**Background**

Many owners of electric cars park where there is only a household socket. They need a portable charging cable to carry in the car: a household plug at one end, a car connector at the other, and the control and protection that the car expects. We plan 30,000 a year.

**Goals**

- Charge from 230 V, 50 Hz, one phase. The user chooses 10 A or 16 A on the product and sees its state.
- Reach a car at least 4 m from the wall. Sockets sit about 300 mm above the floor, and the plug must not carry a hanging weight.
- Disconnect both poles at 30 mA AC or 6 mA DC leakage, also for damage to the cord on the ground.
- Cut the current if the wall socket overheats; 85 °C is the limit.
- Plug into the car with one hand, below 100 N.
- Let a workshop replace a cord or the electronics with ordinary tools.

**Constraints**

- Car side: Type 2 connector to IEC 62196-2. Well 51.8 mm across and 35.5 mm deep; five car pins of 6 mm, two of 3 mm. Signalling to IEC 61851-1.
- Wall side: CEE 7/7. Pins 4.8 mm at 19 mm centres, two side earth contacts, and a contact for the 4.8 mm French earth pin. Plug body at most 45 mm across, for crowded outlets.
- Any separate housing: at most 280 x 110 x 60 mm, to fit under a boot floor.
- Total mass at most 2.5 kg.
- Every cord anchorage holds a 100 N pull; if one fails, earth parts last.
- Parts lying on the ground IP66, mated car connector IP55, plug IP20. Ambient -30 to 50 °C.
- Works cost at most 60 euros.

We are a maker of cords and electrical accessories, with press shop, plastics moulding, cord finishing, electronics assembly, potting and electrical test. Regular suppliers cover castings, extrusions, turned and headed parts, springs, rubber, plating, printing and toolmaking.

# The design

**What the brief loads**

The cable carries 230 V x 16 A = 3,680 W for hours, often while partly coiled. The mechanical cases are a 100 N pull at each anchorage, under 100 N of mating force, and water jets on whatever lies on the ground.

**1. Control box near the wall**

The control could sit in the plug, the car connector or a box between them. The circuit needs about 186 x 76 mm of board, or 14,100 mm². A 45 mm plug offers 1,590 mm² per layer, so it would take nine layers. In the car connector, the leakage sensor would sit after the long cord and miss damage to it. So a box lies on the floor by the wall. Its supply cord has 470 mm between grips against a 300 mm drop, so the plug carries no box. The long cord brings the whole to about 4.9 m, which leaves 0.9 m for the drop and the rise to the inlet.

**2. Cores that keep the loss low**

With 2.5 mm² cores over 4.5 m, the loss is 2 x 4.5 x 0.0175 / 2.5 x 16² = 16 W. Cores of 1.5 mm² would turn 27 W into heat in the same coil. Cores of 4 mm² run cooler but add copper that the cost aim can't carry. The sheath is 10 mm across. How hot the coil gets at 16 A in 50 °C air isn't shown yet; it has to be measured before the cord may be used coiled.

**3. A box that opens, yet keeps jets out**

A welded case seals well but can't be repaired. I use a base and lid in flame-retardant polycarbonate, with six M3 screws from below into brass inserts. Aluminium would weigh over twice as much at the same wall, need earthing and block a touch key.

A 2 mm silicone cord lies in the lid's 3 mm groove. The base's 1.5 mm tongue leaves it 1.5 mm, a 25% squeeze. The screws lie inside that line, so each post has its own O-ring, 1.5 mm cord in a 1.2 mm recess.

The leakage sensor stands 27 mm above the power board and reaches z = 39.1. The interface board's underside is at 39.4, so that board stops short of the sensor and the box stays 54 mm high.

**4. No opening for the button**

A sealed push button and display cost more and add leak paths. A 12 x 12 mm conductive foam pad senses a finger through 2.5 mm of lid and 0.5 mm of film. Four LEDs shine through clear guides and windows in the film's print. The film is unbroken and covers the lamp holes.

**5. Terminals for the workshop**

Cores soldered to the board would make each cord change a soldering job. Instead, ring lugs sit on six tinned brass M4 terminals. Live and neutral bushes are at least 24 mm apart on centres, 15 mm face to face. Relays on the board, not drawn here, open both poles. Both conductors pass through the leakage sensor; earth goes round it.

**6. One clamp in three places**

A bent stainless saddle presses the 10 mm sheath into a cradle with 8.7 mm left. The same piece serves both box ends and the handle. The box's boots only seal and guide: their wall of 3.6 mm sits in 3.0 mm of room, a 17% squeeze. Earth cores are cut with more slack than live and neutral. In the plug, earth has 4.4 mm over its straight path, live and neutral 0.6 mm.

**7. Contacts that mate in order**

The earth socket starts 10.5 mm behind the rim, power at 13 and signals at 18. Earth therefore makes first and breaks last, and the pilots close after power.

The sockets are silvered phosphor bronze with four fingers. A power finger is 19 mm long and 0.8 mm thick, and a 6 mm pin spreads its 5.7 mm land by 0.15 mm. I estimate 4 N per finger, to be tested. Friction for five contacts is 5 x 4 x 4 N x 0.3 = 24 N, and the signal contacts add about 2 N.

L2 and L3 have sockets but no wires. Their bores run right through the nose, and a socket with its O-ring closes each one without another part.

**8. Potting behind the nose, a drained handle around it**

Sealing a split handle means a gasket along a curved seam. I let the handle shed and drain water and protect the metal instead. O-rings close the seven bores, and a screwed retainer traps the socket collars. Its cup and the nose's back are potted together, over the crimps.

Two shells close round the nose's neck. On a pull, the retainer's skirt bears on a shell rib with 1.8 mm of overlap. A separate cover closes the handle's back and carries the label recess.

**9. A plug that feels the socket's heat**

A screwed plug would need a seam and room for terminals within 45 mm. A moulded plug stays at 39.5 mm. The pins sit in a glass-filled PBT carrier with a thermistor midway between them. A hood covers the crimps, and both are potted solid before the TPU body is moulded over. The potting leads heat to the thermistor and bears the melt's pressure.

One brass strip forms both side earths and an eye for the French pin. Two leaves behind the eye stand 4.2 mm apart and grip that 4.8 mm pin.

**How the pieces are made at 30,000 a year**

- Base, lid, light guides, shells, cover, nose, retainer, carrier and hood: injection moulded, with drafted walls and cored bosses. Slides form the base's cable holes and the nose's lock windows.
- Boots and cap: moulded TPE. The handle boot's tool parts along its axis; the others have undercuts small enough to strip.
- Gasket: compression moulded as a closed ring, so it has no joint.
- Saddles and earth strip: progressive die, with bend radii no tighter than the sheet.
- Terminals and plug pins: cold headed, then plated.
- Sockets: turned, slit and silvered; heading can't form their deep relieved bores.
- Film: printed and die cut. Boards: etched, then fitted and soldered.
- Bought: cable, screws, spring washers, inserts, O-rings, relays, sensors, thermistor, coding resistor, foam, tie mounts and heat-shrink.

**Order of assembly**

1. Cut the cords and thread on boots, seals, retainer and hood. Crimp the box-end lugs.
2. Mould the carrier round the pins. Fit the strip and the thermistor, crimp, weld and solder the cores, close the hood, pot, then overmould.
3. Crimp the sockets, load the nose, screw on the retainer and pot.
4. Lay nose, boot and tether in the lower shell and clamp the cord. Add upper shell, cover and five screws.
5. Screw the power board into the base. Pass the lugs through the wall one by one, push the boots home, thread the sensors, and fasten lugs and saddles.
6. Fit inserts, guides, interface board, gasket and film to the lid. Lay the O-rings in the posts, plug in the lid's lead and close the box.
7. Test leakage trip, earth, insulation and pilot signal.

**Check against the brief**

- 10 or 16 A, state shown: provided; function to be tested.
- Reach 4 m: met, about 4.9 m end to end, for an inlet up to 0.5 m above the floor; a higher one lifts part of the cord and takes some of the reach.
- No hanging weight on the plug: met with the box on the floor; only 0.3 m of cord hangs.
- Trip at 30 mA AC, 6 mA DC: sensor chosen for it; to be tested. Missed for the short supply cord, which lies ahead of the sensor. That cord needs an earthed copper braid under its sheath, sized for the fault current, so that damage meets earth before a person does; the box's boot and cradle and the plug's hood and body must then suit a thicker cord, and whether the shared saddle still grips it must be checked. Will the buyer accept that only the house's own leakage switch can cut a small leak there?
- Cut-off at 85 °C: to be tested.
- Mating force: about 26 N from contact friction; to be tested with the inlet's seal.
- Workshop repair: met for electronics and both cords at the box. Plug and car connector are potted and can't be rewired, so damage to either means a new cord.
- Type 2 well: 35.5 mm deep; draft takes it from 52.2 mm at the rim to 51.5 mm at the bottom, so it needs gauging. Signalling: to be tested.
- CEE 7/7: pins 4.8 mm at 19 mm, met. Grip on the French pin: to be tested.
- Plug width: met, 39.5 mm against 45 mm.
- Box size: met, 251 x 96 x 54 mm over the boots against 280 x 110 x 60 mm.
- Mass: to be weighed; the cord is about 0.7 kg.
- 100 N pull: to be tested. Earth parts last: to be tested against live and neutral, where the least margin, at the box's vehicle end, is only about 2 mm; missed against the thin pilot core there and the thermistor's cores at the supply end, which have more slack than earth. Each earth core in the box must be cut longer, until it has more slack than every core beside it, and its loop needs room clear of the terminals.
- IP66, IP55, IP20: to be tested.
- -30 to 50 °C: to be tested. An estimated 5 W over 0.07 m² at 5 W/m²K warms the box by about 14 K.
- 60 euros: not costed. The shared saddle, one screw size in twelve places, four like power sockets and the foam key serve it.

The box has no drive-over rating, and a tyre on the lid may damage it and bare live parts. It needs columns between lid and base that carry a car's wheel; their number has to be worked out and tested, and they take board area and add weight.

A trade-off I accept: the handle is drained, not sealed. The earth strip isn't settled yet. Beside its eye it narrows to 2 x 1.45 x 0.8 = 2.3 mm², slightly less than its core, and brass conducts worse than copper; its fault current is to be tested, and the eye must grow wider if it overheats.

I have yet to put the braid, the longer earth cores and the columns into the model that follows. All three hold up its release.

design.py (build123d, millimetres) builds the pieces and their assembly, and ends with product, the parts list, where each made piece names the folder of its shop programs. Its other words: bodies: what moves as one, the first standing still; joins: how the copies of a body hold; cables: drawn only; order: each copy with the way it comes from, and how far; show: about six seconds of the product at work; yearly: how many are made in a year; spec: the ratings, loads, sizes and flows of such a product; harnesses: wires and cables with their ends, holds and runs, cut to length; fills: oil, gas, sand, potting or vacuum in a vessel, not drawn. Part 1 of 2:

FILE: design.py
"""Portable Mode 2 charging cable, 230 V 10/16 A: Schuko plug, control box, Type 2 connector."""
from functools import cache
from math import comb, copysign, cos, pi, radians, sin, tan

from build123d import *


CUT, COMMON, DOWN = Mode.SUBTRACT, Mode.INTERSECT, (0, 0, -1)
CABLE_D, CORE_D, LANYARD_D = 10, 3.7, 4
BOOT_BORE = CABLE_D - 0.8
PILOT, CLAMP_PILOT = 2.3, 2.8  # for screws of 2.9 and 3.5

# Control box: x along it, the supply enters at +x
BOX_PLAN = (121, 48, 118, 44.5, 13)  # half length, half width, corner x, corner y, corner radius
GUARD_PLAN = (111.5, 44.5, 109, 33, 7)
SEAM, SHOULDER, PANEL_Z, TOP = 38, 42, 51.5, 54
WAIST_X, WAIST_Y, SCOOP_Z = 49, 28, 44
GUARD_W, PANEL_T, BOX_DRAFT = 5.5, 0.5, 2
WALL, FLOOR, CEILING, CEILING_PLAN = 3.2, 3, 49, (112, 42.5, 109.5, 34.5, 6)
GASKET_D, GASKET_INSET, GROOVE_W, GROOVE_H, TONGUE = 2, 2.55, 2.5, 3, 1.5
NIBS, NIB_GAP = 18, 1.8  # pairs of nibs keep the gasket in its groove
LID_RIBS, LID_RIB_H = (-70, -58, -43, -20, 0, 20, 45, 58, 70, 84), 6.5
POSTS = [(x, side * y) for x, y in ((-104, 29), (0, 35), (104, 29)) for side in (1, -1)]
WELL_TOP, SEAL_SEAT, SEAL_GROOVE = 34.5, 1.2, (5, 8.8)
ENTRY_Z, BOOT_X, BOOT_D = 23.5, 119.7, 23
ENTRY_D, ENTRY_WALL, BOOT_NECK, BOOT_BARB, BOOT_RELIEF = 16, 3, 2.7, 18.5, 12.5
CLAMP_X, SADDLE_PITCH, SADDLE_L, SADDLE_W, SADDLE_T = 108, 22, 30, 8, 1.5
SADDLE_SINK, SADDLE_BEND, SADDLE_HOLE = 1, 1.5, 3.8  # the arch sinks into the sheath
SADDLE_FOOT = (CABLE_D + SADDLE_T) / 2 ** 0.5 - SADDLE_SINK - SADDLE_T / 2
LEDS, LED_D, TOUCH = [(x, -14) for x in (-30, -10, 10, 30)], 3, (-79, 0)

# Boards and what stands on them
PCB_T, POWER_Z, POWER_SIZE, NOTCH_R = 1.6, 10.5, (186, 76), 7.5
POWER_SCREWS = [(x, y) for x in (-88, -16, 88) for y in (-32, 32)]
POWER_RESTS = [(-67, -26), (-36, -26), (19, -26), (-53, 20), (19, 22), (62, 22)]
TERMINALS = {"L_IN": (19, -14, 45), "L_OUT": (-12, -14, 130), "N_IN": (-36, -14, -55), "N_OUT": (-67, -14, 150),
             "PE_IN": (-45, 30, 0), "PE_OUT": (-61, 30, 270)}  # x, y, heading of the lug
TERMINAL_D, TERMINAL_H, TERMINAL_TAP, SPIGOT_D, SPIGOT_L, SPIGOT_HOLE = 9, 7, 4, 6.5, 2.4, 6.8
LUG_T, SHEATH_IN = 0.8, SADDLE_W / 2 + CABLE_D  # each sheath ends one diameter past its saddle
COLLAR_D, REST_X, REST_SIZE = CABLE_D + 2, 97, (2.6, 15)  # a collar seals that end and lies in a rest, clear of the board
TIE_MOUNTS, MOUNT_SIZE, MOUNT_FLOOR, MOUNT_SEAT = POWER_SCREWS[2:4], (8, 12, 7), 1.5, 5.5
RING_AT, RING_H, RING_WINDOW, RING_PINS = (72, 4), 14, 11, [(0, y) for y in (-6, -2, 2, 6)]
CT_AT, CT_H, CT_WINDOW, CT_PINS = (50, 9), 12.5, 9.5, [(0, y) for y in (-6, 6)]  # a crimped M4 lug passes both windows
PILOT_AT, SENSOR_AT, HARNESS_AT = (-84, 10), (86, 20), (36, 31)
FACE_Z, FACE_AT, FACE_SIZE, FACE_PLUG = 41, (-24, 0), (132, 42), (29, 12)
FACE_SCREWS = [(-70, 15), (-70, -15), (37, 2)]
GUIDE_D, GUIDE_T = 7, 1.5

# Type 2 female, IEC 62196-2: z from the rim rearward, the flat toward +y
WELL_R, WELL_FLAT, WELL_DEPTH, TUBE_START = 25.9, 18.9, 35.5, 8
POWER_WAYS = {"PE": (0, 0), "N": (16, 0), "L1": (-16, 0), "L3": (8, -13.9), "L2": (-8, -13.9)}
SIGNAL_WAYS = {"CP": (8, 11.2), "PP": (-8, 11.2)}
# tube and pin are the standard's
POWER = dict(tube=13.8, pin=6, grip=5.7, relief=6.4, fingers=8, ring=7, collar=11, barrel=4.2, wire=2.4, mouth=13, slit=0.8)
EARTH = POWER | dict(mouth=10.5)  # earth makes first and breaks last
SIGNAL = dict(tube=9.3, pin=3, grip=2.8, relief=3.3, fingers=4.3, ring=3, collar=7.5, barrel=2.8, wire=1.2, mouth=18, slit=0.5)
WAYS = [(POWER, list(POWER_WAYS.values())), (SIGNAL, list(SIGNAL_WAYS.values()))]
SHROUD, FLANGE_W, FLANGE_Z, NOSE_END, WINDOW_Z, RIM_NOTCH = 4, 6.5, 36, 40, 14, 2
BORE_END, SLIT_END, SEAT_Z, RING_Z, COLLAR_Z, RETAINER_Z, SOCKET_END = 34, 32, 38, 41.5, 46, 48, 57
LAND, RING_CORD, RING_GROOVE, RING_ROOM, CRIMP_L = 4, 1.5, 2, 2.4, 7
RETAINER_T, CUP_END, KEY_W, KEY_H, NOSE_SCREWS = 2.5, 62, 4, 2.7, [(0, -22), (18, 12), (-18, 12)]
SKIRT_Z, POUR_HOLES, POUR_D = RETAINER_Z - 1.5, [(0, 13.5), (17, -11), (-17, -11)], 6
RESISTOR_D, RESISTOR_END = 3, SOCKET_END + 8

# Handle: x rearward from the rim, the back toward +y, parted at z = 0
SHELL, LAP, LAP_H, LAP_END = 2.5, 1.2, 1.5, 78  # the seams are lapped, LAP under the skin
GRIP_RIBS, RIB_BORE, RIB_BORE_UP, DRAIN_AT, DRAIN_D = (22, 47, 72, 95), 15, -3, (111, -14), 2
FRONT = NOSE_END + 0.1
BARREL_ROWS = [(FRONT, 0, 27, 31.5, 31), (66, 0, 27, 31.5, 31), (84, 0, 27.5, 32, 31), (90, 1, 27, 30, 25),
               (91, 6, 14, 13, 11)]  # control rows: x, middle, back, belly, half width
GRIP_END = 120
GRIP_ROWS = [(-12, 17, 19, 16), (14, 22, 18, 17.5), (41, 20, 18, 17), (67, 19, 19, 17), (94, 17.5, 19, 17),
             (GRIP_END, 13.5, 13.5, 13.5)]  # control rows: along the spine, back, belly, half width
SPINE_AT, SPINE_FALL, SPINE_R = (88, 6), 11, 240
FINGER_START, FINGER_PITCH, FINGER_RISE, FINGERS = 24, 24, 3.5, 3
COVER_EDGE, COVER_END = 20.5, 100
COVER_LEAN, LUG_HALF, WELL_FLOOR, GUSSETS = 15, 1.5, 4, (-18, -9, 0, 9, 16.5)
LABEL_X, LABEL_SIZE = 57, (28, 24)
LANYARD_X, HANDLE_CLAMP, HANDLE_FORK, TAIL_NECK = 67, (34, -2.2), (18, -2), 16
CAP_L, CAP_WALL, STRAP_L, STRAP_T, STRAP_EYE, STRAP_RIDGES = 39, 2.5, 40, 2.5, 12, (12, 31)
CAP_ROOM = SHROUD + 0.3
CAP_R = WELL_R + CAP_ROOM + CAP_WALL

# Plug, CEE 7/7: z from the face rearward, the earth contacts toward +y and -y
PIN_D, PIN_L, PIN_PITCH, PLUG_D, PLUG_FLATS, PLUG_NOSE, EARTH_SPAN, FRENCH_Y = 4.8, 19, 19, 36.5, 32, 18, 33, -10
STRIP_W, STRIP_T, STRIP_L, STRIP_BEND, STRIP_EYE, EYE_HOLE = 4, 0.8, 24.5, 1, 8, 5.1
STRIP_KEY_Z, STRIP_KEY_D, WELD_L = 22.5, 1.6, 2.3  # the body is keyed through one leg's end, the earth core is welded to the other
LEAF_L, LEAF_TIP, LEAF_LEAN, LEAF_GAP = 10, 2.5, 18, 4.2  # two leaves behind the eye grip the French earth pin of 4.8
LEAF_KNEE = (LEAF_GAP + STRIP_T) / 2 - (STRIP_BEND + STRIP_T / 2) * (1 / cos(radians(LEAF_LEAN)) - 1)
LEAF_ROOT = LEAF_KNEE + LEAF_L * sin(radians(LEAF_LEAN))
LEAF_ROOM = (11.8, 5, 13.5)
PIN_COLLAR, PIN_TAIL, CARRIER_L, HOOD_END, FRENCH_DEPTH = (7, 3, 5), 28, 21, 39, 23.5
PIN_TIP, PIN_CRIMP = 1.8, (4, 2.4, 6)  # the crimp barrel stands clear behind the carrier
THERMISTOR_Z, BEAD_D, BEAD_L, LEAD_L, LEAD_PITCH = 8, 4, 6, 3, 2
HOOD_HOLES, HOOD_HOLE, HOOD_NOTCH = [(0, 11.5), (0, -11.5)], 3.5, CORE_D + 0.3
FUNNEL_D, FUNNEL_END, PLUG_FORK, NECK_END = 17, 43, 46, 50  # the sheath ends in the hood's neck, the cores spread in its funnel
GRIP_SIZE, PLUG_FLANGE, PLUG_BACK, PLUG_END = (31, 34.6), 39.5, 41, 68

CONNECTOR = Pos(-116.5, -296, 45.5) * Rot(0, 0, 82) * Rot(0, 4, 0) * Rot(11, 0, 0)
NOSE = CONNECTOR * Rot(0, 90, 0)
CAP = Pos(-13, -139, 27.5) * Rot(0, 0, -21) * Rot(82, 0, 0) * Rot(0, 0, 190)
PLUG = Pos(-35, -309, 20.9) * Rot(0, 0, 92) * Rot(93, 0, 0) * Rot(0, 0, -14)
COIL_AT, LOW = (-54, -166), CABLE_D / 2
COIL = [(30, [97, 131, 145, 132, 152, 173, 156, 139, 121]), (90, [113, 91, 87, 140]), (90, [105, 108, 82, 115]), (90, [95, 113, 73, 92]),
        (90, [84, 114, 60, 74]), (90, [72, 110, 44, 66])]  # turn by turn: the step in degrees, the radius at each step


def level(z):
    return Plane.XY.offset(z)


def pegs(points, z0, z1, d0, d1=None, mode=Mode.ADD):
    """Round bosses or holes along z, d0 across at z0 and d1 at z1."""
    with Locations(*[(x, y, (z0 + z1) / 2) for x, y in points]):
        if d1:
            Cone(d0 / 2, d1 / 2, z1 - z0, mode=mode)
        else:
            Cylinder(d0 / 2, z1 - z0, mode=mode)


def pilots(points, mouth, end, d=PILOT):
    """Cored holes, d across at mid depth, drafted from their mouth."""
    flare = (end - mouth) * tan(radians(0.6))
    pegs(points, min(mouth, end), max(mouth, end), d + flare, d - flare, CUT)


def turned(*profile):
    """A solid of revolution about z from (diameter, z) corners."""
    with BuildPart() as part:
        with BuildSketch(Plane.XZ):
            Polygon(*[(d / 2, z) for d, z in profile], align=None)
        revolve(axis=Axis.Z)
    return part.part


def sleeve(bore, d, z0, z1):
    return turned((bore, z0), (d, z0), (d, z1), (bore, z1))


def drilled(d, mouth, end):
    """A hole that ends in the drill's point."""
    return turned((0, mouth), (d, mouth), (d, end), (0, end + copysign(d / 2 / tan(radians(59)), end - mouth)))


# ---------------------------------------------------------------- control box

def bowed(plan, inset=0):
    """An outline of four flat arcs with round corners."""
    length, width, x, y, corner = plan
    with BuildSketch() as outline:
        Rectangle(2 * length + 4, 2 * width + 4)
        for half, rise, chord, turn in ((length, length - x, y, 0), (width, width - y, x, 90)):
            radius = (chord ** 2 + rise ** 2) / (2 * rise)
            for way in (turn, turn + 180):
                with Locations(Rot(0, 0, way) * Pos(half - radius, 0) * Rot(0, 0, 180)):
                    Circle(radius - inset, mode=COMMON)
        fillet(outline.vertices(), corner - inset)
    return outline.sketch


def rim_band(width):
    """A band of this width along the gasket's line."""
    return bowed(BOX_PLAN, GASKET_INSET - width / 2) - bowed(BOX_PLAN, GASKET_INSET + width / 2)


def waist(x, y, corner=6):
    """The bite that narrows the top: 2 x long at y, flaring outward."""
    with BuildSketch() as bite:
        Polygon((-x, y), (x, y), (x + 39, y + 30), (-x - 39, y + 30), align=None)
        fillet(bite.vertices().group_by(Axis.Y)[0], corner)
    return bite.sketch


def panel_outline(play=0):
    with BuildSketch() as outline:
        add(bowed(GUARD_PLAN, GUARD_W + play))
        with PolarLocations(0, 2):
            add(waist(WAIST_X + 2 + play / 3, WAIST_Y - GUARD_W - play), mode=CUT)
        fillet([v for v in outline.vertices() if abs(v.Y) > 33], 4)
    return outline.sketch


def tub(inset, floor):
    """The base's drafted form, this far inside its outer face."""
    with BuildPart() as form:
        with BuildSketch(level(SEAM)):
            add(bowed(BOX_PLAN, inset))
        extrude(amount=floor - SEAM)
        draft(form.faces().filter_by(GeomType.CYLINDER), level(SEAM), -BOX_DRAFT)
    return form.part


def make_base():
    with BuildPart() as base:
        add(tub(0, 0))
        fillet(base.edges().group_by(Axis.Z)[0], 4)
        room = tub(WALL, FLOOR)
        add(room.fillet(1.5, room.edges().group_by(Axis.Z)[0]), mode=CUT)
        with BuildSketch(level(SEAM)):
            add(rim_band(2 * (WALL - GASKET_INSET)))
        extrude(amount=TONGUE)
        pegs(POSTS, FLOOR, SEAM, 12.4, 11)
        pegs(POSTS, 0, WELL_TOP, 7.6, 6.3, CUT)
        pegs(POSTS, WELL_TOP, SEAM, 3.4, mode=CUT)
        with Locations(*POSTS):
            add(sleeve(*SEAL_GROOVE, SEAM - SEAL_SEAT, SEAM), mode=CUT)
        pegs(POWER_SCREWS, FLOOR, POWER_Z, 6.4, 6)
        pilots(POWER_SCREWS, POWER_Z, FLOOR - 1.2)
        pegs(POWER_RESTS, FLOOR, POWER_Z, 3, 2.6)
        # cable cradles between the saddle bosses
        bosses = [(x, y * SADDLE_PITCH / 2) for x in (CLAMP_X, -CLAMP_X) for y in (1, -1)]
        pegs(bosses, FLOOR, ENTRY_Z, 7.8, 7)
        with BuildSketch(level(FLOOR)):
            with GridLocations(2 * CLAMP_X, 0, 2, 1):
                Rectangle(2.6, SADDLE_PITCH)
        extrude(amount=ENTRY_Z - FLOOR - 2, taper=0.7)
        with Locations(Pos(0, 0, ENTRY_Z + 0.3) * Rot(0, 90, 0)):
            Cylinder(CABLE_D / 2, 2 * CLAMP_X + 6, mode=CUT)
        pilots(bosses, ENTRY_Z, FLOOR, CLAMP_PILOT - 0.1)
        with BuildSketch(level(FLOOR)), GridLocations(2 * REST_X, 0, 2, 1):  # rests under the sheath collars
            Rectangle(*REST_SIZE)
        extrude(amount=ENTRY_Z - FLOOR - 2, taper=0.7)
        with Locations((REST_X, 0, ENTRY_Z), (-REST_X, 0, ENTRY_Z)):
            Cylinder(COLLAR_D / 2, 4, rotation=(0, 90, 0), mode=CUT)
        with BuildSketch(level(FLOOR)):  # flat seats for the boots' barbs
            with GridLocations(2 * (BOOT_X - ENTRY_WALL + 0.8), 0, 2, 1):
                Rectangle(2, BOOT_BARB + 3)
        extrude(amount=ENTRY_Z - FLOOR + BOOT_BARB / 2 + 1, taper=0.55)
        with Locations(*entries()):
            add(entry_cut(3), mode=CUT)
    return base.part


def entry_cut(out):
    """The boot's hole and flat seat in an end wall."""
    return turned((0, -4), (ENTRY_D, -4), (ENTRY_D, 0), (BOOT_D + 1, 0), (BOOT_D + 1 + out / 3, out), (0, out))


def entries():
    return [Pos(s * BOOT_X, 0, ENTRY_Z) * Rot(0, s * 90, 0) for s in (1, -1)]


def lid_form(sections, drop):
    """Sloping shoulders through (z, outline) sections, less the two scoops."""
    with BuildPart() as form:
        for z, outline in sections:
            with BuildSketch(level(z)):
                add(outline)
        loft(ruled=True)
        with BuildPart(mode=Mode.PRIVATE) as scoop:
            for z, x, y in ((SCOOP_Z - 0.6, WAIST_X - 2, BOX_PLAN[1]), (TOP + 0.6, WAIST_X, WAIST_Y - 1)):
                with BuildSketch(level(z - drop)):
                    add(waist(x, y))
            loft(ruled=True)
        with PolarLocations(0, 2):
            add(scoop.part, mode=CUT)
    return form.part


def make_lid():
    with BuildPart() as room:
        add(lid_form([(SEAM - 1, bowed(BOX_PLAN, 5.1)), (SHOULDER, bowed(BOX_PLAN, 5.3)), (CEILING, bowed(CEILING_PLAN))], 3.4))
        pegs(POSTS, SEAM, TOP, 8.4, 8.8, CUT)
        pegs(FACE_SCREWS, FACE_Z, TOP, 5.8, 6.4, CUT)
        with BuildSketch(level(CEILING)):
            with Locations(*[(x, 0) for x in LID_RIBS]):
                Rectangle(1.8, 2 * BOX_PLAN[1])
        extrude(amount=-LID_RIB_H, taper=0.6, mode=CUT)
    with BuildPart() as lid:
        add(lid_form([(SEAM, bowed(BOX_PLAN)), (SHOULDER, bowed(BOX_PLAN, 0.15)), (TOP, bowed(GUARD_PLAN))], 0))
        with BuildSketch(level(PANEL_Z)):
            add(panel_outline())
        extrude(amount=TOP - PANEL_Z, mode=CUT)
        fillet(lid.edges().group_by(Axis.Z)[-1], 1.5)
        add(room.part, mode=CUT)
        with BuildSketch(level(SEAM)):  # the gasket's groove with its nibs
            add(rim_band(GROOVE_W))
            line = bowed(BOX_PLAN, GASKET_INSET).wire()
            with Locations(*[line @ ((k + 0.5) / NIBS) for k in range(NIBS)]):
                Circle(GROOVE_W * 0.7, mode=CUT)
            add(rim_band(NIB_GAP))
        extrude(amount=GROOVE_H, mode=CUT)
        pegs(POSTS, SEAM, SEAM + 7.5, 4, mode=CUT)  # for the inserts; the corner bosses are cored on
        pilots([(x, y) for x, y in POSTS if x], SEAM + 7, CEILING, 3.8)
        pilots(FACE_SCREWS, FACE_Z, CEILING + 0.5)
        pegs(LEDS, CEILING, PANEL_Z, LED_D, mode=CUT)
    return lid.part


def make_panel():  # an unbroken film that seals the lamp holes; the lamps shine through windows in its print
    with BuildPart() as panel:
        with BuildSketch():
            add(panel_outline(0.3))
        extrude(amount=PANEL_T)
    return panel.part


def make_gasket():
    with BuildPart() as gasket:
        line = bowed(BOX_PLAN, GASKET_INSET).wire()
        with BuildSketch(Plane(line @ 0, x_dir=(0, 0, 1), z_dir=line % 0)):
            Circle(GASKET_D / 2)
        sweep(path=line)
    return gasket.part


def make_box_boot():  # the barb is hollow and folds in; wall and cable squeeze the neck
    bore, neck, barb = BOOT_BORE, ENTRY_D + 0.4, -BOOT_NECK - 0.8
    with BuildPart() as boot:
        add(turned((bore, -BOOT_NECK + 0.5), (BOOT_RELIEF - 0.5, barb), (BOOT_RELIEF, -6.5), (ENTRY_D - 1, -6.5), (BOOT_BARB, barb),
                   (BOOT_BARB, -BOOT_NECK), (neck, -BOOT_NECK), (neck, 0), (BOOT_D, 0), (BOOT_D, 6), (bore, 6)))
        fillet(boot.edges().group_by(Axis.Z)[-1].sort_by(SortBy.LENGTH)[-1], 4.5)
    return boot.part


def make_saddle():
    r, t, foot = CABLE_D / 2, SADDLE_T, SADDLE_FOOT
    with BuildPart() as saddle:
        with BuildSketch(Plane.YZ):
            with BuildLine() as line:
                FilletPolyline((-SADDLE_L / 2, t / 2), (-foot, t / 2), (0, foot + t / 2), (foot, t / 2), (SADDLE_L / 2, t / 2),
                               radius=(SADDLE_BEND + t / 2, r + t / 2, SADDLE_BEND + t / 2))
            trace(line.line, t)
        extrude(amount=SADDLE_W / 2, both=True)
        fillet(saddle.edges().filter_by(Axis.Z), 1)
        pegs([(0, s * SADDLE_PITCH / 2) for s in (1, -1)], 0, t, SADDLE_HOLE, mode=CUT)
    return saddle.part


def make_terminal():  # a tapped bush on a knurled spigot, z = 0 lies on the board
    with BuildPart() as terminal:
        pegs([(0, 0)], 0, TERMINAL_H, TERMINAL_D)
        pegs([(0, 0)], -SPIGOT_L, 0, SPIGOT_D)
        pegs([(0, 0)], -SPIGOT_L, TERMINAL_H, TERMINAL_TAP, mode=CUT)
    return terminal.part


def make_power_board():
    with BuildPart() as board:
        with BuildSketch():
            RectangleRounded(*POWER_SIZE, 2)
            with Locations(*POSTS[2:4]):
                Circle(NOTCH_R, mode=CUT)
            with Locations(*POWER_SCREWS):
                Circle(1.6, mode=CUT)
            with Locations(*[(x, y) for x, y, _ in TERMINALS.values()]):
                Circle(SPIGOT_HOLE / 2, mode=CUT)
            for at, pins in ((RING_AT, RING_PINS), (CT_AT, CT_PINS)):
                with Locations(at), Locations(*pins):
                    Circle(0.5, mode=CUT)
        extrude(amount=PCB_T)
    return board.part


def make_interface_board():
    with BuildPart() as board:
        with BuildSketch():
            with Locations(FACE_AT):
                RectangleRounded(*FACE_SIZE, 2)
            with Locations(*FACE_SCREWS):
                Circle(1.6, mode=CUT)
        extrude(amount=PCB_T)
    return board.part


def make_light_guide():  # one for each lamp, between the lid's ribs; z = 0 lies on the ceiling
    with BuildPart() as guide:
        pegs([(0, 0)], -GUIDE_T, 0, GUIDE_D - 0.1, GUIDE_D)
        pegs([(0, 0)], 0, PANEL_Z - CEILING, LED_D - 0.2)
        pegs([(0, 0)], FACE_Z + 2 - CEILING, -GUIDE_T, 2.6, LED_D)
    return guide.part


# ---------------------------------------------------------------- Type 2 connector

def dee(grow, flat=0):
    """The well's outline with its keying flat, grown all round."""
    with BuildSketch() as outline:
        with Locations(Rot(0, 0, 90)):
            Circle(WELL_R + grow)
        with Locations((0, WELL_FLAT + grow + flat)):
            Rectangle(80, 30, align=(Align.CENTER, Align.MIN), mode=CUT)
        fillet(outline.vertices(), 5 + grow)
    return outline.sketch


def dee_prism(grow, z0, z1, taper, flat=0):
    with BuildPart() as prism:
        with BuildSketch(level(z0)):
            add(dee(grow, flat))
        extrude(amount=z1 - z0, taper=taper)
    return prism.part


def lock_windows():
    """Where the car's locking pin enters; the wide one is in the flat."""
    return [Rot(0, 0, 90 * k) * Pos(inner + 20, 0, WINDOW_Z) * Box(40, wide, long, mode=Mode.PRIVATE)
            for k, (inner, wide, long) in enumerate(((24, 6, 6), (18, 9, 5), (24, 6, 6), (24, 6, 6)))]


def make_nose():
    with BuildPart() as nose:
        add(dee_prism(SHROUD + 0.2, FLANGE_Z, 0, 0.6))
        add(dee_prism(FLANGE_W, NOSE_END, FLANGE_Z, 1, 1.5))
        fillet(nose.edges().group_by(Axis.Z)[0], 1.8)
        fillet(nose.faces().filter_by(Plane.XY).sort_by(Axis.Z)[1].outer_wire().edges(), 1.2)
        add(dee_prism(0.2, 0, WELL_DEPTH, 0.55), mode=CUT)
        add(dee_prism(0, NOSE_END, RETAINER_Z, 1))
        with BuildSketch(level(NOSE_END)), Locations((0, -WELL_R)):  # key against turning in the handle
            Rectangle(KEY_W, 2 * KEY_H)
        extrude(amount=SKIRT_Z - NOSE_END - 0.1, taper=1)
        add(dee_prism(-1.8, RETAINER_Z, SEAT_Z + 0.5, 1), mode=CUT)
        add(lock_windows(), mode=CUT)
        with BuildSketch():  # notches in the rim, in line with the side windows
            with GridLocations(2 * WELL_R, 0, 2, 1):
                Rectangle(2.8, 5.6)
        extrude(amount=RIM_NOTCH, taper=1, mode=CUT)
        pegs(NOSE_SCREWS, SEAT_Z, RETAINER_Z, 6.2, 5.8)
        pilots(NOSE_SCREWS, RETAINER_Z, SEAT_Z)
        for way, points in WAYS:
            tube, pin, seat, lip = way["tube"], way["pin"], way["ring"] + RING_ROOM, TUBE_START + 2
            with Locations(*points):
                add(turned((0, TUBE_START), (tube - 1.1, TUBE_START), (tube - 0.3, TUBE_START + 0.5), (tube + 0.3, WELL_DEPTH + 1),
                           (tube - 0.2, SEAT_Z), (tube - 0.5, COLLAR_Z), (0, COLLAR_Z)))
                add(turned((0, TUBE_START), (pin + 1.6, TUBE_START), (pin + 0.6, TUBE_START + 0.8), (pin + 0.7, lip),
                           (seat - 0.8, lip), (seat - 0.25, SEAT_Z), (seat - 0.08, SEAT_Z + 0.5), (seat + 0.06, COLLAR_Z - 0.8),
                           (seat + 0.5, COLLAR_Z), (0, COLLAR_Z)), mode=CUT)
    return nose.part


def make_retainer():  # potting runs through this cup's floor and fills the nose's back round the collars
    floor = RETAINER_Z + RETAINER_T
    with BuildPart() as retainer:
        add(dee_prism(2, SKIRT_Z, floor, 1))
        add(dee_prism(0, SKIRT_Z, RETAINER_Z, 1), mode=CUT)
        add(dee_prism(1.1, floor, CUP_END, 1))
        add(dee_prism(-0.6, CUP_END, floor, 1), mode=CUT)
        with BuildSketch(level(RETAINER_Z)):
            for points, d in ((NOSE_SCREWS, 3.2), (POUR_HOLES, POUR_D)):
                with Locations(*points):
                    Circle(d / 2)
            for way, points in WAYS:  # the holes pass over the crimped barrels and the coding resistor, the slot over its lead
                with Locations(*points):
                    Circle(way["barrel"] / 2 + 1)
            SlotCenterPoint(Vector(SIGNAL_WAYS["PP"]) / 2, SIGNAL_WAYS["PP"], RESISTOR_D + 0.8)
        extrude(amount=RETAINER_T, mode=CUT)
    return retainer.part


def socket(way):
    """A turned contact whose four fingers grip the car's pin on a land at their tips."""
    mouth, fingers, grip, ring, collar, barrel, wire = (way[k] for k in "mouth fingers grip ring collar barrel wire".split())
    body = ring + RING_ROOM - 0.2
    with BuildPart() as contact:
        add(turned((0, mouth), (fingers, mouth), (fingers, SEAT_Z + 0.5), (body, SEAT_Z + 1.5), (body, COLLAR_Z),
                   (collar, COLLAR_Z), (collar, RETAINER_Z), (barrel, RETAINER_Z), (barrel, SOCKET_END), (0, SOCKET_END)))
        add(sleeve(ring, collar, RING_Z, RING_Z + RING_GROOVE), mode=CUT)
        add(drilled(grip, mouth, BORE_END), mode=CUT)
        pegs([(0, 0)], mouth, mouth + 0.4, grip + 0.8, grip, CUT)
        pegs([(0, 0)], mouth + LAND, SLIT_END, way["relief"], mode=CUT)
        add(drilled(wire, SOCKET_END, SOCKET_END - CRIMP_L), mode=CUT)
        with BuildSketch(level(mouth)):
            Rectangle(collar, way["slit"])
            Rectangle(way["slit"], collar)
        extrude(amount=SLIT_END - mouth, mode=CUT)
    return contact.part


def make_power_socket():
    return socket(POWER)


def make_earth_socket():
    return socket(EARTH)


def make_signal_socket():
    return socket(SIGNAL)


def spine(s, up=0):
    """The place s along the grip: x along it, y toward its back."""
    a, b = radians(SPINE_FALL), radians(SPINE_FALL) + s / SPINE_R
    at = Pos(SPINE_AT[0] + SPINE_R * (sin(b) - sin(a)), SPINE_AT[1] + SPINE_R * (cos(b) - cos(a)))
    return at * Rot(0, 0, -b * 180 / pi) * Pos(0, up)


def xy(place):
    return place.position.X, place.position.Y


def arch(back, belly, half, full):
    """Half a section, leaning in from the parting for draft; full = 2 is an ellipse at the back."""
    points = []
    for k in range(13):
        a, (high, n) = pi * k / 12, (back, full) if k < 6 else (belly, 2)
        r = (abs(cos(a) / high) ** n + abs(sin(a) / half) ** n) ** (-1 / n)
        points.append(Vector(r * cos(a) * (1 - 0.025 * r * sin(a) / high), r * sin(a) - 0.4))
    ends = [Vector(-0.025, 1) * back * pi / 12, Vector(-0.025, -1) * belly * pi / 12]
    return Face(Wire([Edge.make_spline(points, ends, parameters=list(range(13)), scale=False), Edge.make_line(points[-1], points[0])]))


def blend(rows, count):
    """Rows at even steps on the Bezier curve of these control rows."""
    n = len(rows) - 1
    return [[sum(comb(n, i) * t ** i * (1 - t) ** (n - i) * v for i, v in enumerate(column)) for column in zip(*rows)]
            for t in (k / (count - 1) for k in range(count))]


@cache
def handle_form(inset):
    """Barrel and grip on the +z side of the parting, this far inside their skin."""
    barrel = [(x - inset * fore, middle, *(v - inset * side for v in sizes))
              for (x, middle, *sizes), fore, side in zip(BARREL_ROWS, (0.4, 0, 0.3, 1, 1), (1, 1, 1, 1, 0.6))]
    grip = [(s - inset * k / 5, *(v - inset for v in sizes)) for k, (s, *sizes) in enumerate(GRIP_ROWS)]
    with BuildPart() as form:
        for x, middle, *sizes in blend(barrel, 18):
            with BuildSketch(Plane.YZ.offset(x)), Locations((middle, 0)):
                add(arch(*sizes, 3.2))
        loft()
        for s, back, belly, half in blend(grip, 34):
            fingers = min(max((s - FINGER_START) / FINGER_PITCH, 0), FINGERS)
            with BuildSketch(spine(s) * Rot(0, -s / GRIP_END, 0) * Plane.YZ.location):
                add(arch(back, belly + FINGER_RISE * sin(pi * fingers) ** 2, half, 2.4))
        loft()
        split(bisect_by=Plane.XY)
    return form.part


def cover_field(gap=0):
    """All that lies on the cover's side of its seam."""
    seam = [(30, COVER_EDGE + gap), (86, COVER_EDGE + gap)]
    with BuildPart() as field:
        with BuildSketch():
            with BuildLine():
                edge = Spline(*[xy(spine(s - gap / 2, up + gap)) for s, up in ((6, 13), (36, 13), (64, 13), (COVER_END - 8, 12.5))])
                Polyline(edge @ 1, xy(spine(COVER_END + 8 - gap / 2, 22 + gap)), (240, 120), (30, 120), *seam, edge @ 0)
            make_face()
        extrude(amount=60, both=True)
    return field.part


# the first two pass through the cover's lugs
HANDLE_SCREWS = [(72, 13), xy(spine(84, 6)), (72, -14), xy(spine(60, -14)), xy(spine(106, 8.5))]
LUG_SCREWS = HANDLE_SCREWS[:2]
# bores that the shells close round: the boot's neck, the lanyard, a drain at the low end
OPENINGS = [(spine(GRIP_END), TAIL_NECK), (Pos(LANYARD_X, -30) * Rot(0, 0, 90), LANYARD_D), (spine(*DRAIN_AT) * Rot(0, 0, 90), DRAIN_D)]


def handle_openings():
    return [place * Rot(0, 90, 0) * Cylinder(d / 2, 8, mode=Mode.PRIVATE) for place, d in OPENINGS]


def seam_band(outer, inner, high, play=0):
    """A band on the parting between these depths under the skin, clear of the front and the cover."""
    with BuildPart() as band:
        with BuildSketch():
            add(handle_form(outer).faces().sort_by(Axis.Z)[0])
            add(handle_form(inner).faces().sort_by(Axis.Z)[0], mode=CUT)
            Rectangle(2 * (FRONT + 4 - play), 100, mode=CUT)
        extrude(amount=high, dir=(0, 0, 1))
        add(cover_field(play - 3), mode=CUT)
    return band.part


def seam_rebate():
    """The upper shell's room for the lower one's lip."""
    return seam_band(LAP, SHELL + 0.4, LAP_H + 0.1, 0.2)


def cover_lap(play=0):
    """The inner half of the shells' wall, which reaches under the cover's edge."""
    with BuildPart() as lap:
        add(handle_form(LAP + 0.1 - play))
        add(cover_field(LAP_H + play), mode=CUT)
        split(bisect_by=Plane(Pos(*xy(spine(LAP_END + play, 13))) * Rot(0, 0, -COVER_LEAN) * Plane.YZ.location), keep=Keep.BOTTOM)
    return lap.part


def shell(fittings):
    """A half shell on the +z side, with the gusseted rib that holds the nose, cross ribs that meet the other's, and these bosses."""
    with BuildPart() as inside:
        with BuildSketch(level(34)):
            with Locations((SKIRT_Z - 1.35, 0)):
                Rectangle(2.6, 80)
            with Locations(*[((NOSE_END + SKIRT_Z) / 2 - 0.2, y) for y in GUSSETS]):
                Rectangle(5.5, 1.8)
        extrude(amount=-34, taper=0.55)
        with BuildSketch(Plane.YZ):
            Circle(WELL_R + 0.2)
            Rectangle(80, KEY_W + 0.1)
            with Locations((30, 0)):
                Rectangle(30, 38)
        extrude(amount=CUP_END, mode=CUT)
        with BuildSketch(level(20)), Locations(*[spine(s, -8) for s in GRIP_RIBS]):
            Rectangle(1.8, 40)
        extrude(amount=-20, taper=0.55)
        with Locations(*[spine(s, RIB_BORE_UP) for s in GRIP_RIBS]):
            Cylinder(RIB_BORE / 2, 4, rotation=(0, 90, 0), mode=CUT)
        add(fittings)
    with BuildPart() as half:
        add(handle_form(0))
        add(handle_form(SHELL) - inside.part, mode=CUT)
        add(cover_field() - cover_lap(), mode=CUT)
        add(handle_openings(), mode=CUT)
    return half.part


def make_upper_shell():
    with BuildPart() as bosses:
        pegs(HANDLE_SCREWS, LUG_HALF, 32, 6, 6.8)
    with BuildPart() as upper:
        add(shell(bosses.part))
        add(seam_rebate(), mode=CUT)
        for point, depth in zip(HANDLE_SCREWS, (24, 12.5, 22, 10, 9.6)):
            pilots([point], LUG_HALF, depth, PILOT - 0.1)
    return upper.part


def make_lower_shell():
    clamp = [xy(spine(*HANDLE_CLAMP) * Pos(0, s * SADDLE_PITCH / 2)) for s in (1, -1)]
    with BuildPart() as bosses:
        pegs(HANDLE_SCREWS, LUG_HALF, 32, 9.4, 10.4)
        pegs(clamp, 0, 20, 7, 7.5)
        with BuildSketch(level(20)):
            with Locations(spine(*HANDLE_CLAMP)):
                Rectangle(2.2, SADDLE_PITCH)
        extrude(amount=-18, taper=0.7)
        with Locations(spine(*HANDLE_CLAMP) * Pos(0, 0, -0.3) * Rot(0, 90, 0)):
            Cylinder(CABLE_D / 2, 6, mode=CUT)
    with BuildPart() as lip:
        add(seam_band(LAP + 0.1, SHELL - 0.1, -LAP_H))
        for place, d in OPENINGS:
            with Locations(place):
                Box(8, d + 1, 8, mode=CUT)
    with BuildPart() as lower:
        add([shell(bosses.part), lip.part])
        pegs(HANDLE_SCREWS[2:], -LUG_HALF, LUG_HALF, 6, 6.2)
        pegs(HANDLE_SCREWS, WELL_FLOOR, 32, 6, 7, CUT)
        pilots(HANDLE_SCREWS, -LUG_HALF, WELL_FLOOR, 3.2)
        pilots(clamp, 0, 9.5, CLAMP_PILOT)
    return mirror(lower.part, Plane.XY)


def make_handle_cover():
    with BuildPart() as lugs:
        for point in LUG_SCREWS:
            with BuildSketch(Pos(*point) * Rot(0, 0, -COVER_LEAN) * Plane.XZ.offset(-20).location):
                Rectangle(8, 2 * LUG_HALF + 0.38)
            extrude(amount=24, taper=0.6)
        pegs(LUG_SCREWS, -2, 2, 3.2, mode=CUT)
        add(handle_form(SHELL / 2), mode=COMMON)
    with BuildPart() as cover:
        add(handle_form(0))
        add(handle_form(SHELL), mode=CUT)
        add(cover_field(0.1), mode=COMMON)
        add(cover_lap(0.1), mode=CUT)
        add(lugs.part)
        with BuildSketch(Plane.XZ.offset(1.1 - BARREL_ROWS[0][2])):
            with Locations((LABEL_X, 0)):
                RectangleRounded(*LABEL_SIZE, 2)
        extrude(amount=-3, mode=CUT)
        mirror(about=Plane.XY)
    return cover.part


def make_handle_boot():  # z = 0 lies on the grip's end
    bore, neck = BOOT_BORE, TAIL_NECK + 0.2
    ribs = [(24 - 3 * k - less, 5 * k + z) for k in range(3) for less, z in ((0, 0), (1, 3.2), (4.5, 3.5), (4.8, 4.8))]
    with BuildPart() as boot:
        add(turned((bore, -SHELL - 2.5), (20, -SHELL - 2.5), (20, -SHELL), (neck, -SHELL), (neck, 0),
                   *ribs, (14.5, 15), (12.5, 19), (bore, 19)))
    return boot.part


def make_cap():
    with BuildPart() as cap:
        add(dee_prism(CAP_ROOM + CAP_WALL, CAP_L, 0, 0.7))
        fillet(cap.edges().group_by(Axis.Z)[0], 3)
        with BuildSketch(level(CAP_L)):  # pull tab
            with Locations((0, WELL_FLAT + CAP_ROOM + 1)):
                Ellipse(11, 9)
        extrude(amount=-CAP_WALL)
        with BuildSketch(Plane.XZ.offset(CAP_R - 0.8)):  # the tether is a moulded strap and a knotted cord
            Polygon((-5, CAP_L - 9), (5, CAP_L - 9), (5, CAP_L + 14), (4, CAP_L + 18), (4, CAP_L + STRAP_L), (-4, CAP_L + STRAP_L),
                    (-4, CAP_L + 18), (-5, CAP_L + 14), align=None)
            with Locations((0, CAP_L + STRAP_L)):
                Circle(STRAP_EYE / 2)
                Circle(LANYARD_D / 2, mode=CUT)
        extrude(amount=STRAP_T)
        with Locations(*[(0, 0.8 - CAP_R - STRAP_T, CAP_L + z) for z in STRAP_RIDGES]):
            Cylinder(0.8, 7.6, rotation=(0, 90, 0))
        with BuildPart(mode=CUT):  # two beads grip the shroud
            for z, bead in ((CAP_WALL, 0.4), (21, 0.15), (23, 0.7), (25, 0.1), (27, 0.08), (29, 0.6), (31, 0.05), (CAP_L, 0)):
                with BuildSketch(level(z)):
                    add(dee(CAP_ROOM - bead))
            loft(ruled=True)
    return cap.part


# ---------------------------------------------------------------- plug

PINS = [(s * PIN_PITCH / 2, 0) for s in (1, -1)]


def make_pin():  # the collar is knurled against turning
    (collar, z0, z1), (barrel, bore, deep) = PIN_COLLAR, PIN_CRIMP
    with BuildPart() as pin:
        add(turned((0, -PIN_L), (PIN_D, -PIN_L), (PIN_D, z0), (collar, z0), (collar, z1), (barrel, z1), (barrel, PIN_TAIL),
                   (bore, PIN_TAIL), (bore, PIN_TAIL - deep), (0, PIN_TAIL - deep)))
        fillet(pin.edges().group_by(Axis.Z)[0], PIN_TIP)
    return pin.part


def strip_plan(play=0):
    with BuildSketch() as plan:
        Rectangle(STRIP_W + 2 * play, 50)
        with Locations((0, FRENCH_Y)):
            Circle(STRIP_EYE / 2 + play)
    return plan.sketch


def make_earth_strip():
    t = STRIP_T
    with BuildPart() as strip:
        with BuildSketch(Plane.YZ) as section:
            Rectangle(EARTH_SPAN, STRIP_L, align=(Align.CENTER, Align.MIN))
            fillet(section.vertices().group_by(Axis.Y)[0], STRIP_BEND + t)
            with Locations((0, t)):
                RectangleRounded(EARTH_SPAN - 2 * t, 40, STRIP_BEND, align=(Align.CENTER, Align.MIN), mode=CUT)
        extrude(amount=STRIP_EYE, both=True)
        with BuildSketch():
            add(strip_plan())
        extrude(amount=STRIP_L, mode=COMMON)
        with Locations((0, -EARTH_SPAN / 2, STRIP_KEY_Z)):
            Cylinder(STRIP_KEY_D / 2, 4 * t, rotation=(90, 0, 0), mode=CUT)
        knee = Vector(LEAF_KNEE, t / 2 + LEAF_L * cos(radians(LEAF_LEAN)))
        tip = knee + Vector(0, LEAF_TIP).rotate(Axis.Z, -LEAF_LEAN)
        with BuildSketch(Plane.XZ.offset(-FRENCH_Y)):  # the leaves lean in to a knee and flare again
            with BuildLine() as leaf:
                FilletPolyline((0, t / 2), (LEAF_ROOT, t / 2), knee, tip, radius=STRIP_BEND + t / 2)
            trace(leaf.line, t)
            mirror(about=Plane.YZ)
        extrude(amount=STRIP_W / 2, both=True)
        pegs([(0, FRENCH_Y)], 0, t, EYE_HOLE, mode=CUT)
    return strip.part


def plug_round(flats):
    with BuildSketch() as outline:
        Circle(PLUG_D / 2)
        Rectangle(flats, 50, mode=COMMON)
    return outline.sketch


def carrier_blank():
    with BuildPart() as blank:
        with BuildSketch(level(CARRIER_L - 1.5)):
            add(plug_round(PLUG_FLATS))
        extrude(amount=1.5 - CARRIER_L, taper=0.55)
        chamfer(blank.edges().group_by(Axis.Z)[0], 0.8)
        pegs([(0, 0)], CARRIER_L - 1.5, CARRIER_L, PLUG_D)
    return blank.part


def earth_grooves():
    """They close in on the strip's legs toward the back."""
    with BuildPart() as grooves:
        with BuildSketch(), GridLocations(0, EARTH_SPAN - 2 * STRIP_T + 5.4, 1, 2):
            Rectangle(STRIP_W + 0.6, 6)
        extrude(amount=CARRIER_L, taper=0.8)
    return grooves.part


def make_pin_carrier():
    wide, thick, deep = LEAF_ROOM
    with BuildPart() as carrier:
        add(carrier_blank())
        with BuildSketch():
            add(strip_plan(0.5))
        extrude(amount=STRIP_T, mode=CUT)
        add(earth_grooves(), mode=CUT)
        chamfer(carrier.edges().filter_by(Axis.X).filter_by_position(Axis.Z, STRIP_T - 0.01, STRIP_T + 0.01), 0.6)
        with BuildSketch(), GridLocations(PLUG_FLATS, 0, 2, 1):  # notches in the flats
            Rectangle(2.6, 2.2)
        extrude(amount=6, taper=1, mode=CUT)
        with BuildSketch():  # a recess round each pin, and a dimple beside it
            with Locations(*PINS):
                RectangleRounded(7, 9, 1)
                with Locations((0, -9)):
                    Circle(2)
        extrude(amount=0.5, mode=CUT)
        with BuildSketch(level(CARRIER_L)):  # inside: pin bosses, the thermistor's post, a closed tower over the leaves
            RectangleRounded(25.4, 27.4, 10)
        extrude(amount=3 - CARRIER_L, taper=1.5, mode=CUT)
        pegs(PINS, 3, 7, 10, 9.6)
        pegs([(0, 0)], 3, THERMISTOR_Z, 3.4, 3)
        pegs([(0, FRENCH_Y)], 3, FRENCH_DEPTH + 1.5, 8.2, 7.4)
        with BuildSketch(level(3)), Locations((0, FRENCH_Y)):
            Rectangle(wide + 2.6, thick + 3.6)
        extrude(amount=deep - 1.5, taper=0.6)
        with BuildSketch(), Locations((0, FRENCH_Y)):
            Rectangle(wide, thick)
        extrude(amount=deep, taper=0.6, mode=CUT)
        pegs([(0, FRENCH_Y)], 0, FRENCH_DEPTH, 5.6, 5.1, CUT)
        with Locations(*PINS):
            add(make_pin(), mode=CUT)
    return carrier.part


def hood_form(inset):
    with BuildPart() as form:
        for z, less in ((CARRIER_L, inset), (HOOD_END - inset, inset + 0.4)):
            with BuildSketch(level(z)):
                RectangleRounded(27.6 - 2 * less, EARTH_SPAN - 2 * STRIP_T - 0.2 - 2 * less, 12.5 - less)
        loft()
    return form.part


def hood_neck():
    return turned((0, HOOD_END), (FUNNEL_D + 1.5, HOOD_END), (CABLE_D + 2.8, FUNNEL_END + 0.5), (CABLE_D + 2.4, NECK_END), (0, NECK_END))


def hood_funnel():
    return turned((0, HOOD_END - 2), (FUNNEL_D, HOOD_END - 2), (FUNNEL_D, HOOD_END - 1.5), (CABLE_D + 0.2, FUNNEL_END),
                  (CABLE_D, NECK_END), (0, NECK_END))


def hood_notch():
    """Where the earth core leaves the hood."""
    return Pos(0, 15, CARRIER_L) * Box(HOOD_NOTCH, 5, 2 * HOOD_NOTCH, mode=Mode.PRIVATE)


def make_plug_hood():  # hood and carrier are potted full through the roof before the body is moulded
    with BuildPart() as hood:
        add([hood_form(0), hood_neck()])
        add(hood_form(1.5), mode=CUT)
        with BuildSketch(level(HOOD_END - 1.5)), PolarLocations(13, 4, 45):  # ribs whose ends locate it in the carrier
            Rectangle(3, 1.6)
        extrude(amount=CARRIER_L - HOOD_END - 1.5, taper=0.55)
        add(hood_funnel(), mode=CUT)
        pegs(HOOD_HOLES, HOOD_END - 2, HOOD_END, HOOD_HOLE, mode=CUT)
        add(hood_notch(), mode=CUT)
    return hood.part


def plug_insert():
    """What stands in the mould: the potted carrier and hood, the cable, and the strip in grooves that are open over its faces."""
    with BuildPart() as insert:
        add(carrier_blank())
        add(earth_grooves() - Box(20, EARTH_SPAN, 100, mode=Mode.PRIVATE), mode=CUT)
        add([hood_form(0), hood_neck(), make_earth_strip()])
        pegs([(0, 0)], HOOD_END - 1, PLUG_END + 10, CABLE_D)
    return insert.part


def make_plug_body():
    w, h = GRIP_SIZE[0] / 2, GRIP_SIZE[1] / 2
    with BuildPart() as body:
        add(turned((0, PLUG_NOSE), (PLUG_FLANGE - 1, PLUG_NOSE), (PLUG_FLANGE, PLUG_NOSE + 0.8), (PLUG_FLANGE, 22),
                   (GRIP_SIZE[1], 24), (0, 24.5)))
        with BuildSketch(level(22)):
            facets = (w - 0.2, -8), (w, 0), (w - 0.2, 8), (7.5, h), (-7.5, h)
            Polygon(*[(s * x, s * y) for s in (1, -1) for x, y in facets], align=None)
        extrude(amount=PLUG_BACK - 25)
        add(turned((0, PLUG_BACK - 4), (36, PLUG_BACK - 4), (37.5, PLUG_BACK - 3), (37.5, PLUG_BACK - 1), (35, PLUG_BACK),
                   (21, PLUG_BACK + 1), (17, PLUG_BACK + 9), (14, PLUG_BACK + 18), (12, PLUG_END), (0, PLUG_END)))
        with Locations(*[(0, s * h, 26.5 + 2.1 * k) for s in (1, -1) for k in range(5)]):  # grip ribs
            Cylinder(0.6, 20, rotation=(0, 90, 0), mode=CUT)
        add(plug_insert(), mode=CUT)
    return body.part


# ---------------------------------------------------------------- bought parts

def screw(d, length, head, high, point=0):
    """A pan head screw with a cross recess; point: the length of a tapping screw's tip."""
    tip = [(0.2 * d, -length), (d, point - length)] if point else [(0.78 * d, -length), (d, 0.12 * d - length)]
    with BuildPart() as part:
        add(turned((0, -length), *tip, (d, 0), (head, 0), (head, 0.45 * high), (0.62 * head, high), (0, high)))
        with BuildSketch(level(high)):
            Rectangle(0.5 * head, 0.12 * head)
            Rectangle(0.12 * head, 0.5 * head)
        extrude(amount=-0.55 * high, mode=CUT)
    return part.part


def o_ring(bore, cord):
    return Torus((bore + cord) / 2, cord / 2)


def make_tie_mount():  # a saddle along x; the tie runs through it over the sunk screw head
    length, width, high = MOUNT_SIZE
    with BuildPart() as mount:
        with BuildSketch():
            RectangleRounded(length, width, 1)
            Circle(1.6, mode=CUT)
        extrude(amount=high)
        pegs([(0, 0)], MOUNT_FLOOR, high, 6, mode=CUT)
        with Locations((0, 0, MOUNT_SEAT + 4)):
            Cylinder(4, length, rotation=(0, 90, 0), mode=CUT)
        with Locations((0, 0, MOUNT_SEAT - 0.8)):
            Box(3.2, width, 1.4, mode=CUT)
    return mount.part


def make_thermistor():
    with BuildPart() as bead:
        pegs([(0, 0)], 0, BEAD_L, BEAD_D)
        pegs([(s * LEAD_PITCH / 2, 0) for s in (1, -1)], BEAD_L, BEAD_L + LEAD_L, 0.5)
    return bead.part


def make_coding_resistor():
    with BuildPart() as resistor:
        pegs([(0, 0)], SOCKET_END - CRIMP_L + 1, SOCKET_END + 0.5, SIGNAL["wire"])
        pegs([(0, 0)], SOCKET_END + 0.5, RESISTOR_END, RESISTOR_D)
    return resistor.part


def sensor(high, radius, window, thick, pins):
    """A ring core in an upright case, its window along x."""
    with BuildPart() as case:
        with BuildSketch(Plane.YZ):
            Rectangle(2 * radius, high, align=(Align.CENTER, Align.MIN))
            with Locations((0, high)):
                Circle(radius)
                Circle(window / 2, mode=CUT)
        extrude(amount=thick / 2, both=True)
        pegs(pins, -3, 0, 0.8)
    return case.part


# ---------------------------------------------------------------- places and wiring

BOARD_TOP = POWER_Z + PCB_T
SEATS = {name: Pos(x, y, BOARD_TOP + TERMINAL_H) * Rot(0, 0, turn) for name, (x, y, turn) in TERMINALS.items()}
SADDLES = [Pos(CLAMP_X, 0, ENTRY_Z), Pos(-CLAMP_X, 0, ENTRY_Z), CONNECTOR * spine(*HANDLE_CLAMP)]

BOX_FORKS = [Pos(s * (CLAMP_X - SHEATH_IN), 0, ENTRY_Z) * Rot(0, -s * 90, 0) for s in (1, -1)]
TAIL, FLIP = CONNECTOR * spine(GRIP_END), Rot(180, 0, 0)


def on(place, *points):
    return [tuple((place * Pos(*point)).position) for point in points]


def cable(d, finish, points):
    points = [Vector(*p) for p in points]
    legs = [(b - a).normalized() for a, b in zip(points, points[1:])]
    ways = [a + b for a, b in zip(legs[:1] + legs, legs + legs[-1:])]
    return {"d": d, "finish": finish, "through": [["frame", list(p), list(w.normalized())] for p, w in zip(points, ways)]}


def coil():
    marks = [(step, r) for step, radii in COIL for r in radii]
    radii = [r + (to - r) * a / step for (step, r), (_, to) in zip(marks, marks[1:]) for a in range(0, step, 15)]
    return [tuple(Vector(*COIL_AT, LOW) + Vector(-r, 0).rotate(Axis.Z, 15 * k)) for k, r in enumerate(radii)]


def heading(place, way):
    return tuple((place * Pos(*way)).position - place.position)


def wire_end(copy, by, place, at=(0, 0, 0), out=(0, 0, 1), **words):
    return {"on": copy, "by": by, "at": on(place, at)[0], "out": heading(place, out), **words}


def crimp(contact, place, at):
    """A core in the contact's own barrel."""
    return wire_end(contact, "crimp", place, at, drawn=contact)


def lug(name, after):
    return wire_end(f"Terminal-{list(SEATS).index(name) + 1}", "ring M4", SEATS[name], out=(1, 0, 0), row=(0, 0, 1), after=after)


def dressed(*via):
    return {"via": list(via), "dressed": True}


def inline(by, place, at=(0, 0, 0), along=(0, 0, 1), **words):
    """A grip round the sheath, or the sheath's end."""
    return {"by": by, "at": on(place, at)[0], "along": heading(place, along), **words}


def tie(k):
    x, y = TIE_MOUNTS[k - 1]
    return {"tie": f"Tie mount-{k}", "at": (x, y - copysign(1, y), BOARD_TOP + MOUNT_SEAT + CORE_D / 2), "along": (1, 0, 0), "after": "Saddle screw-1"}


def sheathed(kind, cores, *leads):
    """A cable between its two stripped ends, and its cores beyond them: (net, mm2, colour, amps, outer pin, pin in the box)."""
    return {"cables": [{"kind": kind, "d": CABLE_D, "from": "outer fork", "to": "box fork",
                        "cores": [[net, str(k), str(k), f"{colour} {mm2} mm2", amps] for k, (net, mm2, colour, amps, *_) in enumerate(cores, 1)]}],
            "wires": [[net, f"{fork}.{k}", pin, f"{mm2} mm2 flex {colour}", amps]
                      for k, (net, mm2, colour, amps, *pins) in enumerate(cores, 1) for fork, pin in zip(("outer fork", "box fork"), pins)] + list(leads)}


SUPPLY_RUN = [(60, -301, 14), (91, -285, 8), (125, -262, LOW), (159, -236, LOW), (186, -202, LOW), (208, -157, LOW), (223, -107, LOW),
              (225, -60, LOW), (211, -29, 10), (185, -11, 16), (157, -3, 21)]
VEHICLE_RUN = [(-140, -3, 21), (-153, -20, 14), (-155, -55, LOW), (-147, -110, LOW), *coil(),
               (12, -166, LOW), (19, -135, LOW), (15, -108, 10), (0, -93, 16), (-18, -90, 19)]

# Live and neutral pass the residual current sensor, live alone the current transformer; earth passes neither
supply_cord = {
    "name": "Supply cord", "after": "Thermistor-1",
    "ends": {"pin L": crimp("Pin-1", PLUG, (*PINS[0], PIN_TAIL)), "pin N": crimp("Pin-2", PLUG, (*PINS[1], PIN_TAIL)),
             "earth": wire_end("Earth strip-1", "weld", PLUG, (0, EARTH_SPAN / 2 - STRIP_T - WELD_L, CARRIER_L + HOOD_NOTCH / 2), (0, -1, 0)),
             "thermistor": wire_end("Thermistor-1", "solder", PLUG, (0, 0, THERMISTOR_Z + BEAD_L + LEAD_L),
                                    row=heading(PLUG, (1, 0, 0)), pitch=LEAD_PITCH),
             "outer fork": inline("strip", PLUG, (0, 0, PLUG_FORK), drawn="Plug hood-1"),
             "box fork": inline("strip", BOX_FORKS[0], drawn="Sheath collar-1"),
             "J1": lug("L_IN", "Box boot-1"), "J3": lug("N_IN", "Box boot-1"), "J5": lug("PE_IN", "Box boot-1"),
             "J11": {"board": "Power board-1", "ref": "J11", "after": "Saddle screw-1"}},
    "holds": {"overmould": inline("Plug body-1", PLUG, (0, 0, PLUG_END - 4)), "boot": inline("Box boot-1", entries()[0], (0, 0, 3.3)),
              "saddle": inline("Saddle-1", SADDLES[0], along=(1, 0, 0)), "neutral tie": tie(1), "earth tie": tie(2)},
    "runs": [["outer fork", 18, "overmould", 470, *SUPPLY_RUN, "boot", 15, "saddle", SHEATH_IN, "box fork"],
             *[dressed("outer fork", 21, *on(PLUG, (0, 0, PLUG_FORK - 5.5), (*at, PIN_TAIL + 5.5)), pin) for at, pin in zip(PINS, ("pin L", "pin N"))],
             ["outer fork", 31, *on(PLUG, (0, 0.5, 30)), "earth"], ["outer fork", 30, *on(PLUG, (0, -3, 32)), "thermistor"],
             dressed("box fork", 75, (87, 0, 23.5), (78, 5.5, 24.5), (57, 9, 24.5), (42, 9, 24.5), (31, -2, 21.5), "J1"),
             dressed("box fork", 121, (88, 0, 23.5), (78, 1.5, 27.5), (65, 1.5, 27.5), (52, -11, 31), (34, -19, 31), (8, -24, 21),
                     (-1, -25, 19.5), (-10, -31, 19.5), "neutral tie"), ["neutral tie", 17, "J3"],
             dressed("box fork", 137, (81, 0, 23.5), (81, 32, 18.5), (58, 32, 18.5), (42, 24, 17.5), (3, 24, 18), (-10, 31, 19.5), "earth tie"),
             ["earth tie", 18.5, "J5"], {"via": ["box fork", 45, (88, 1, 30), (88, 8, 38), (88, 17, 37), "J11"], "cover": "twisted"}],
    **sheathed("3x2.5+2x0.5 polyurethane charging cable", [
        ("L_IN", 2.5, "brown", 16, "pin L.1", "J1.1"), ("N_IN", 2.5, "blue", 16, "pin N.1", "J3.1"), ("PE", 2.5, "green-yellow", 0, "earth.1", "J5.1"),
        ("PLUG_HEAT", 0.5, "white", 0.001, "thermistor.1", "J11.1"), ("GND", 0.5, "violet", 0.001, "thermistor.2", "J11.2")])}
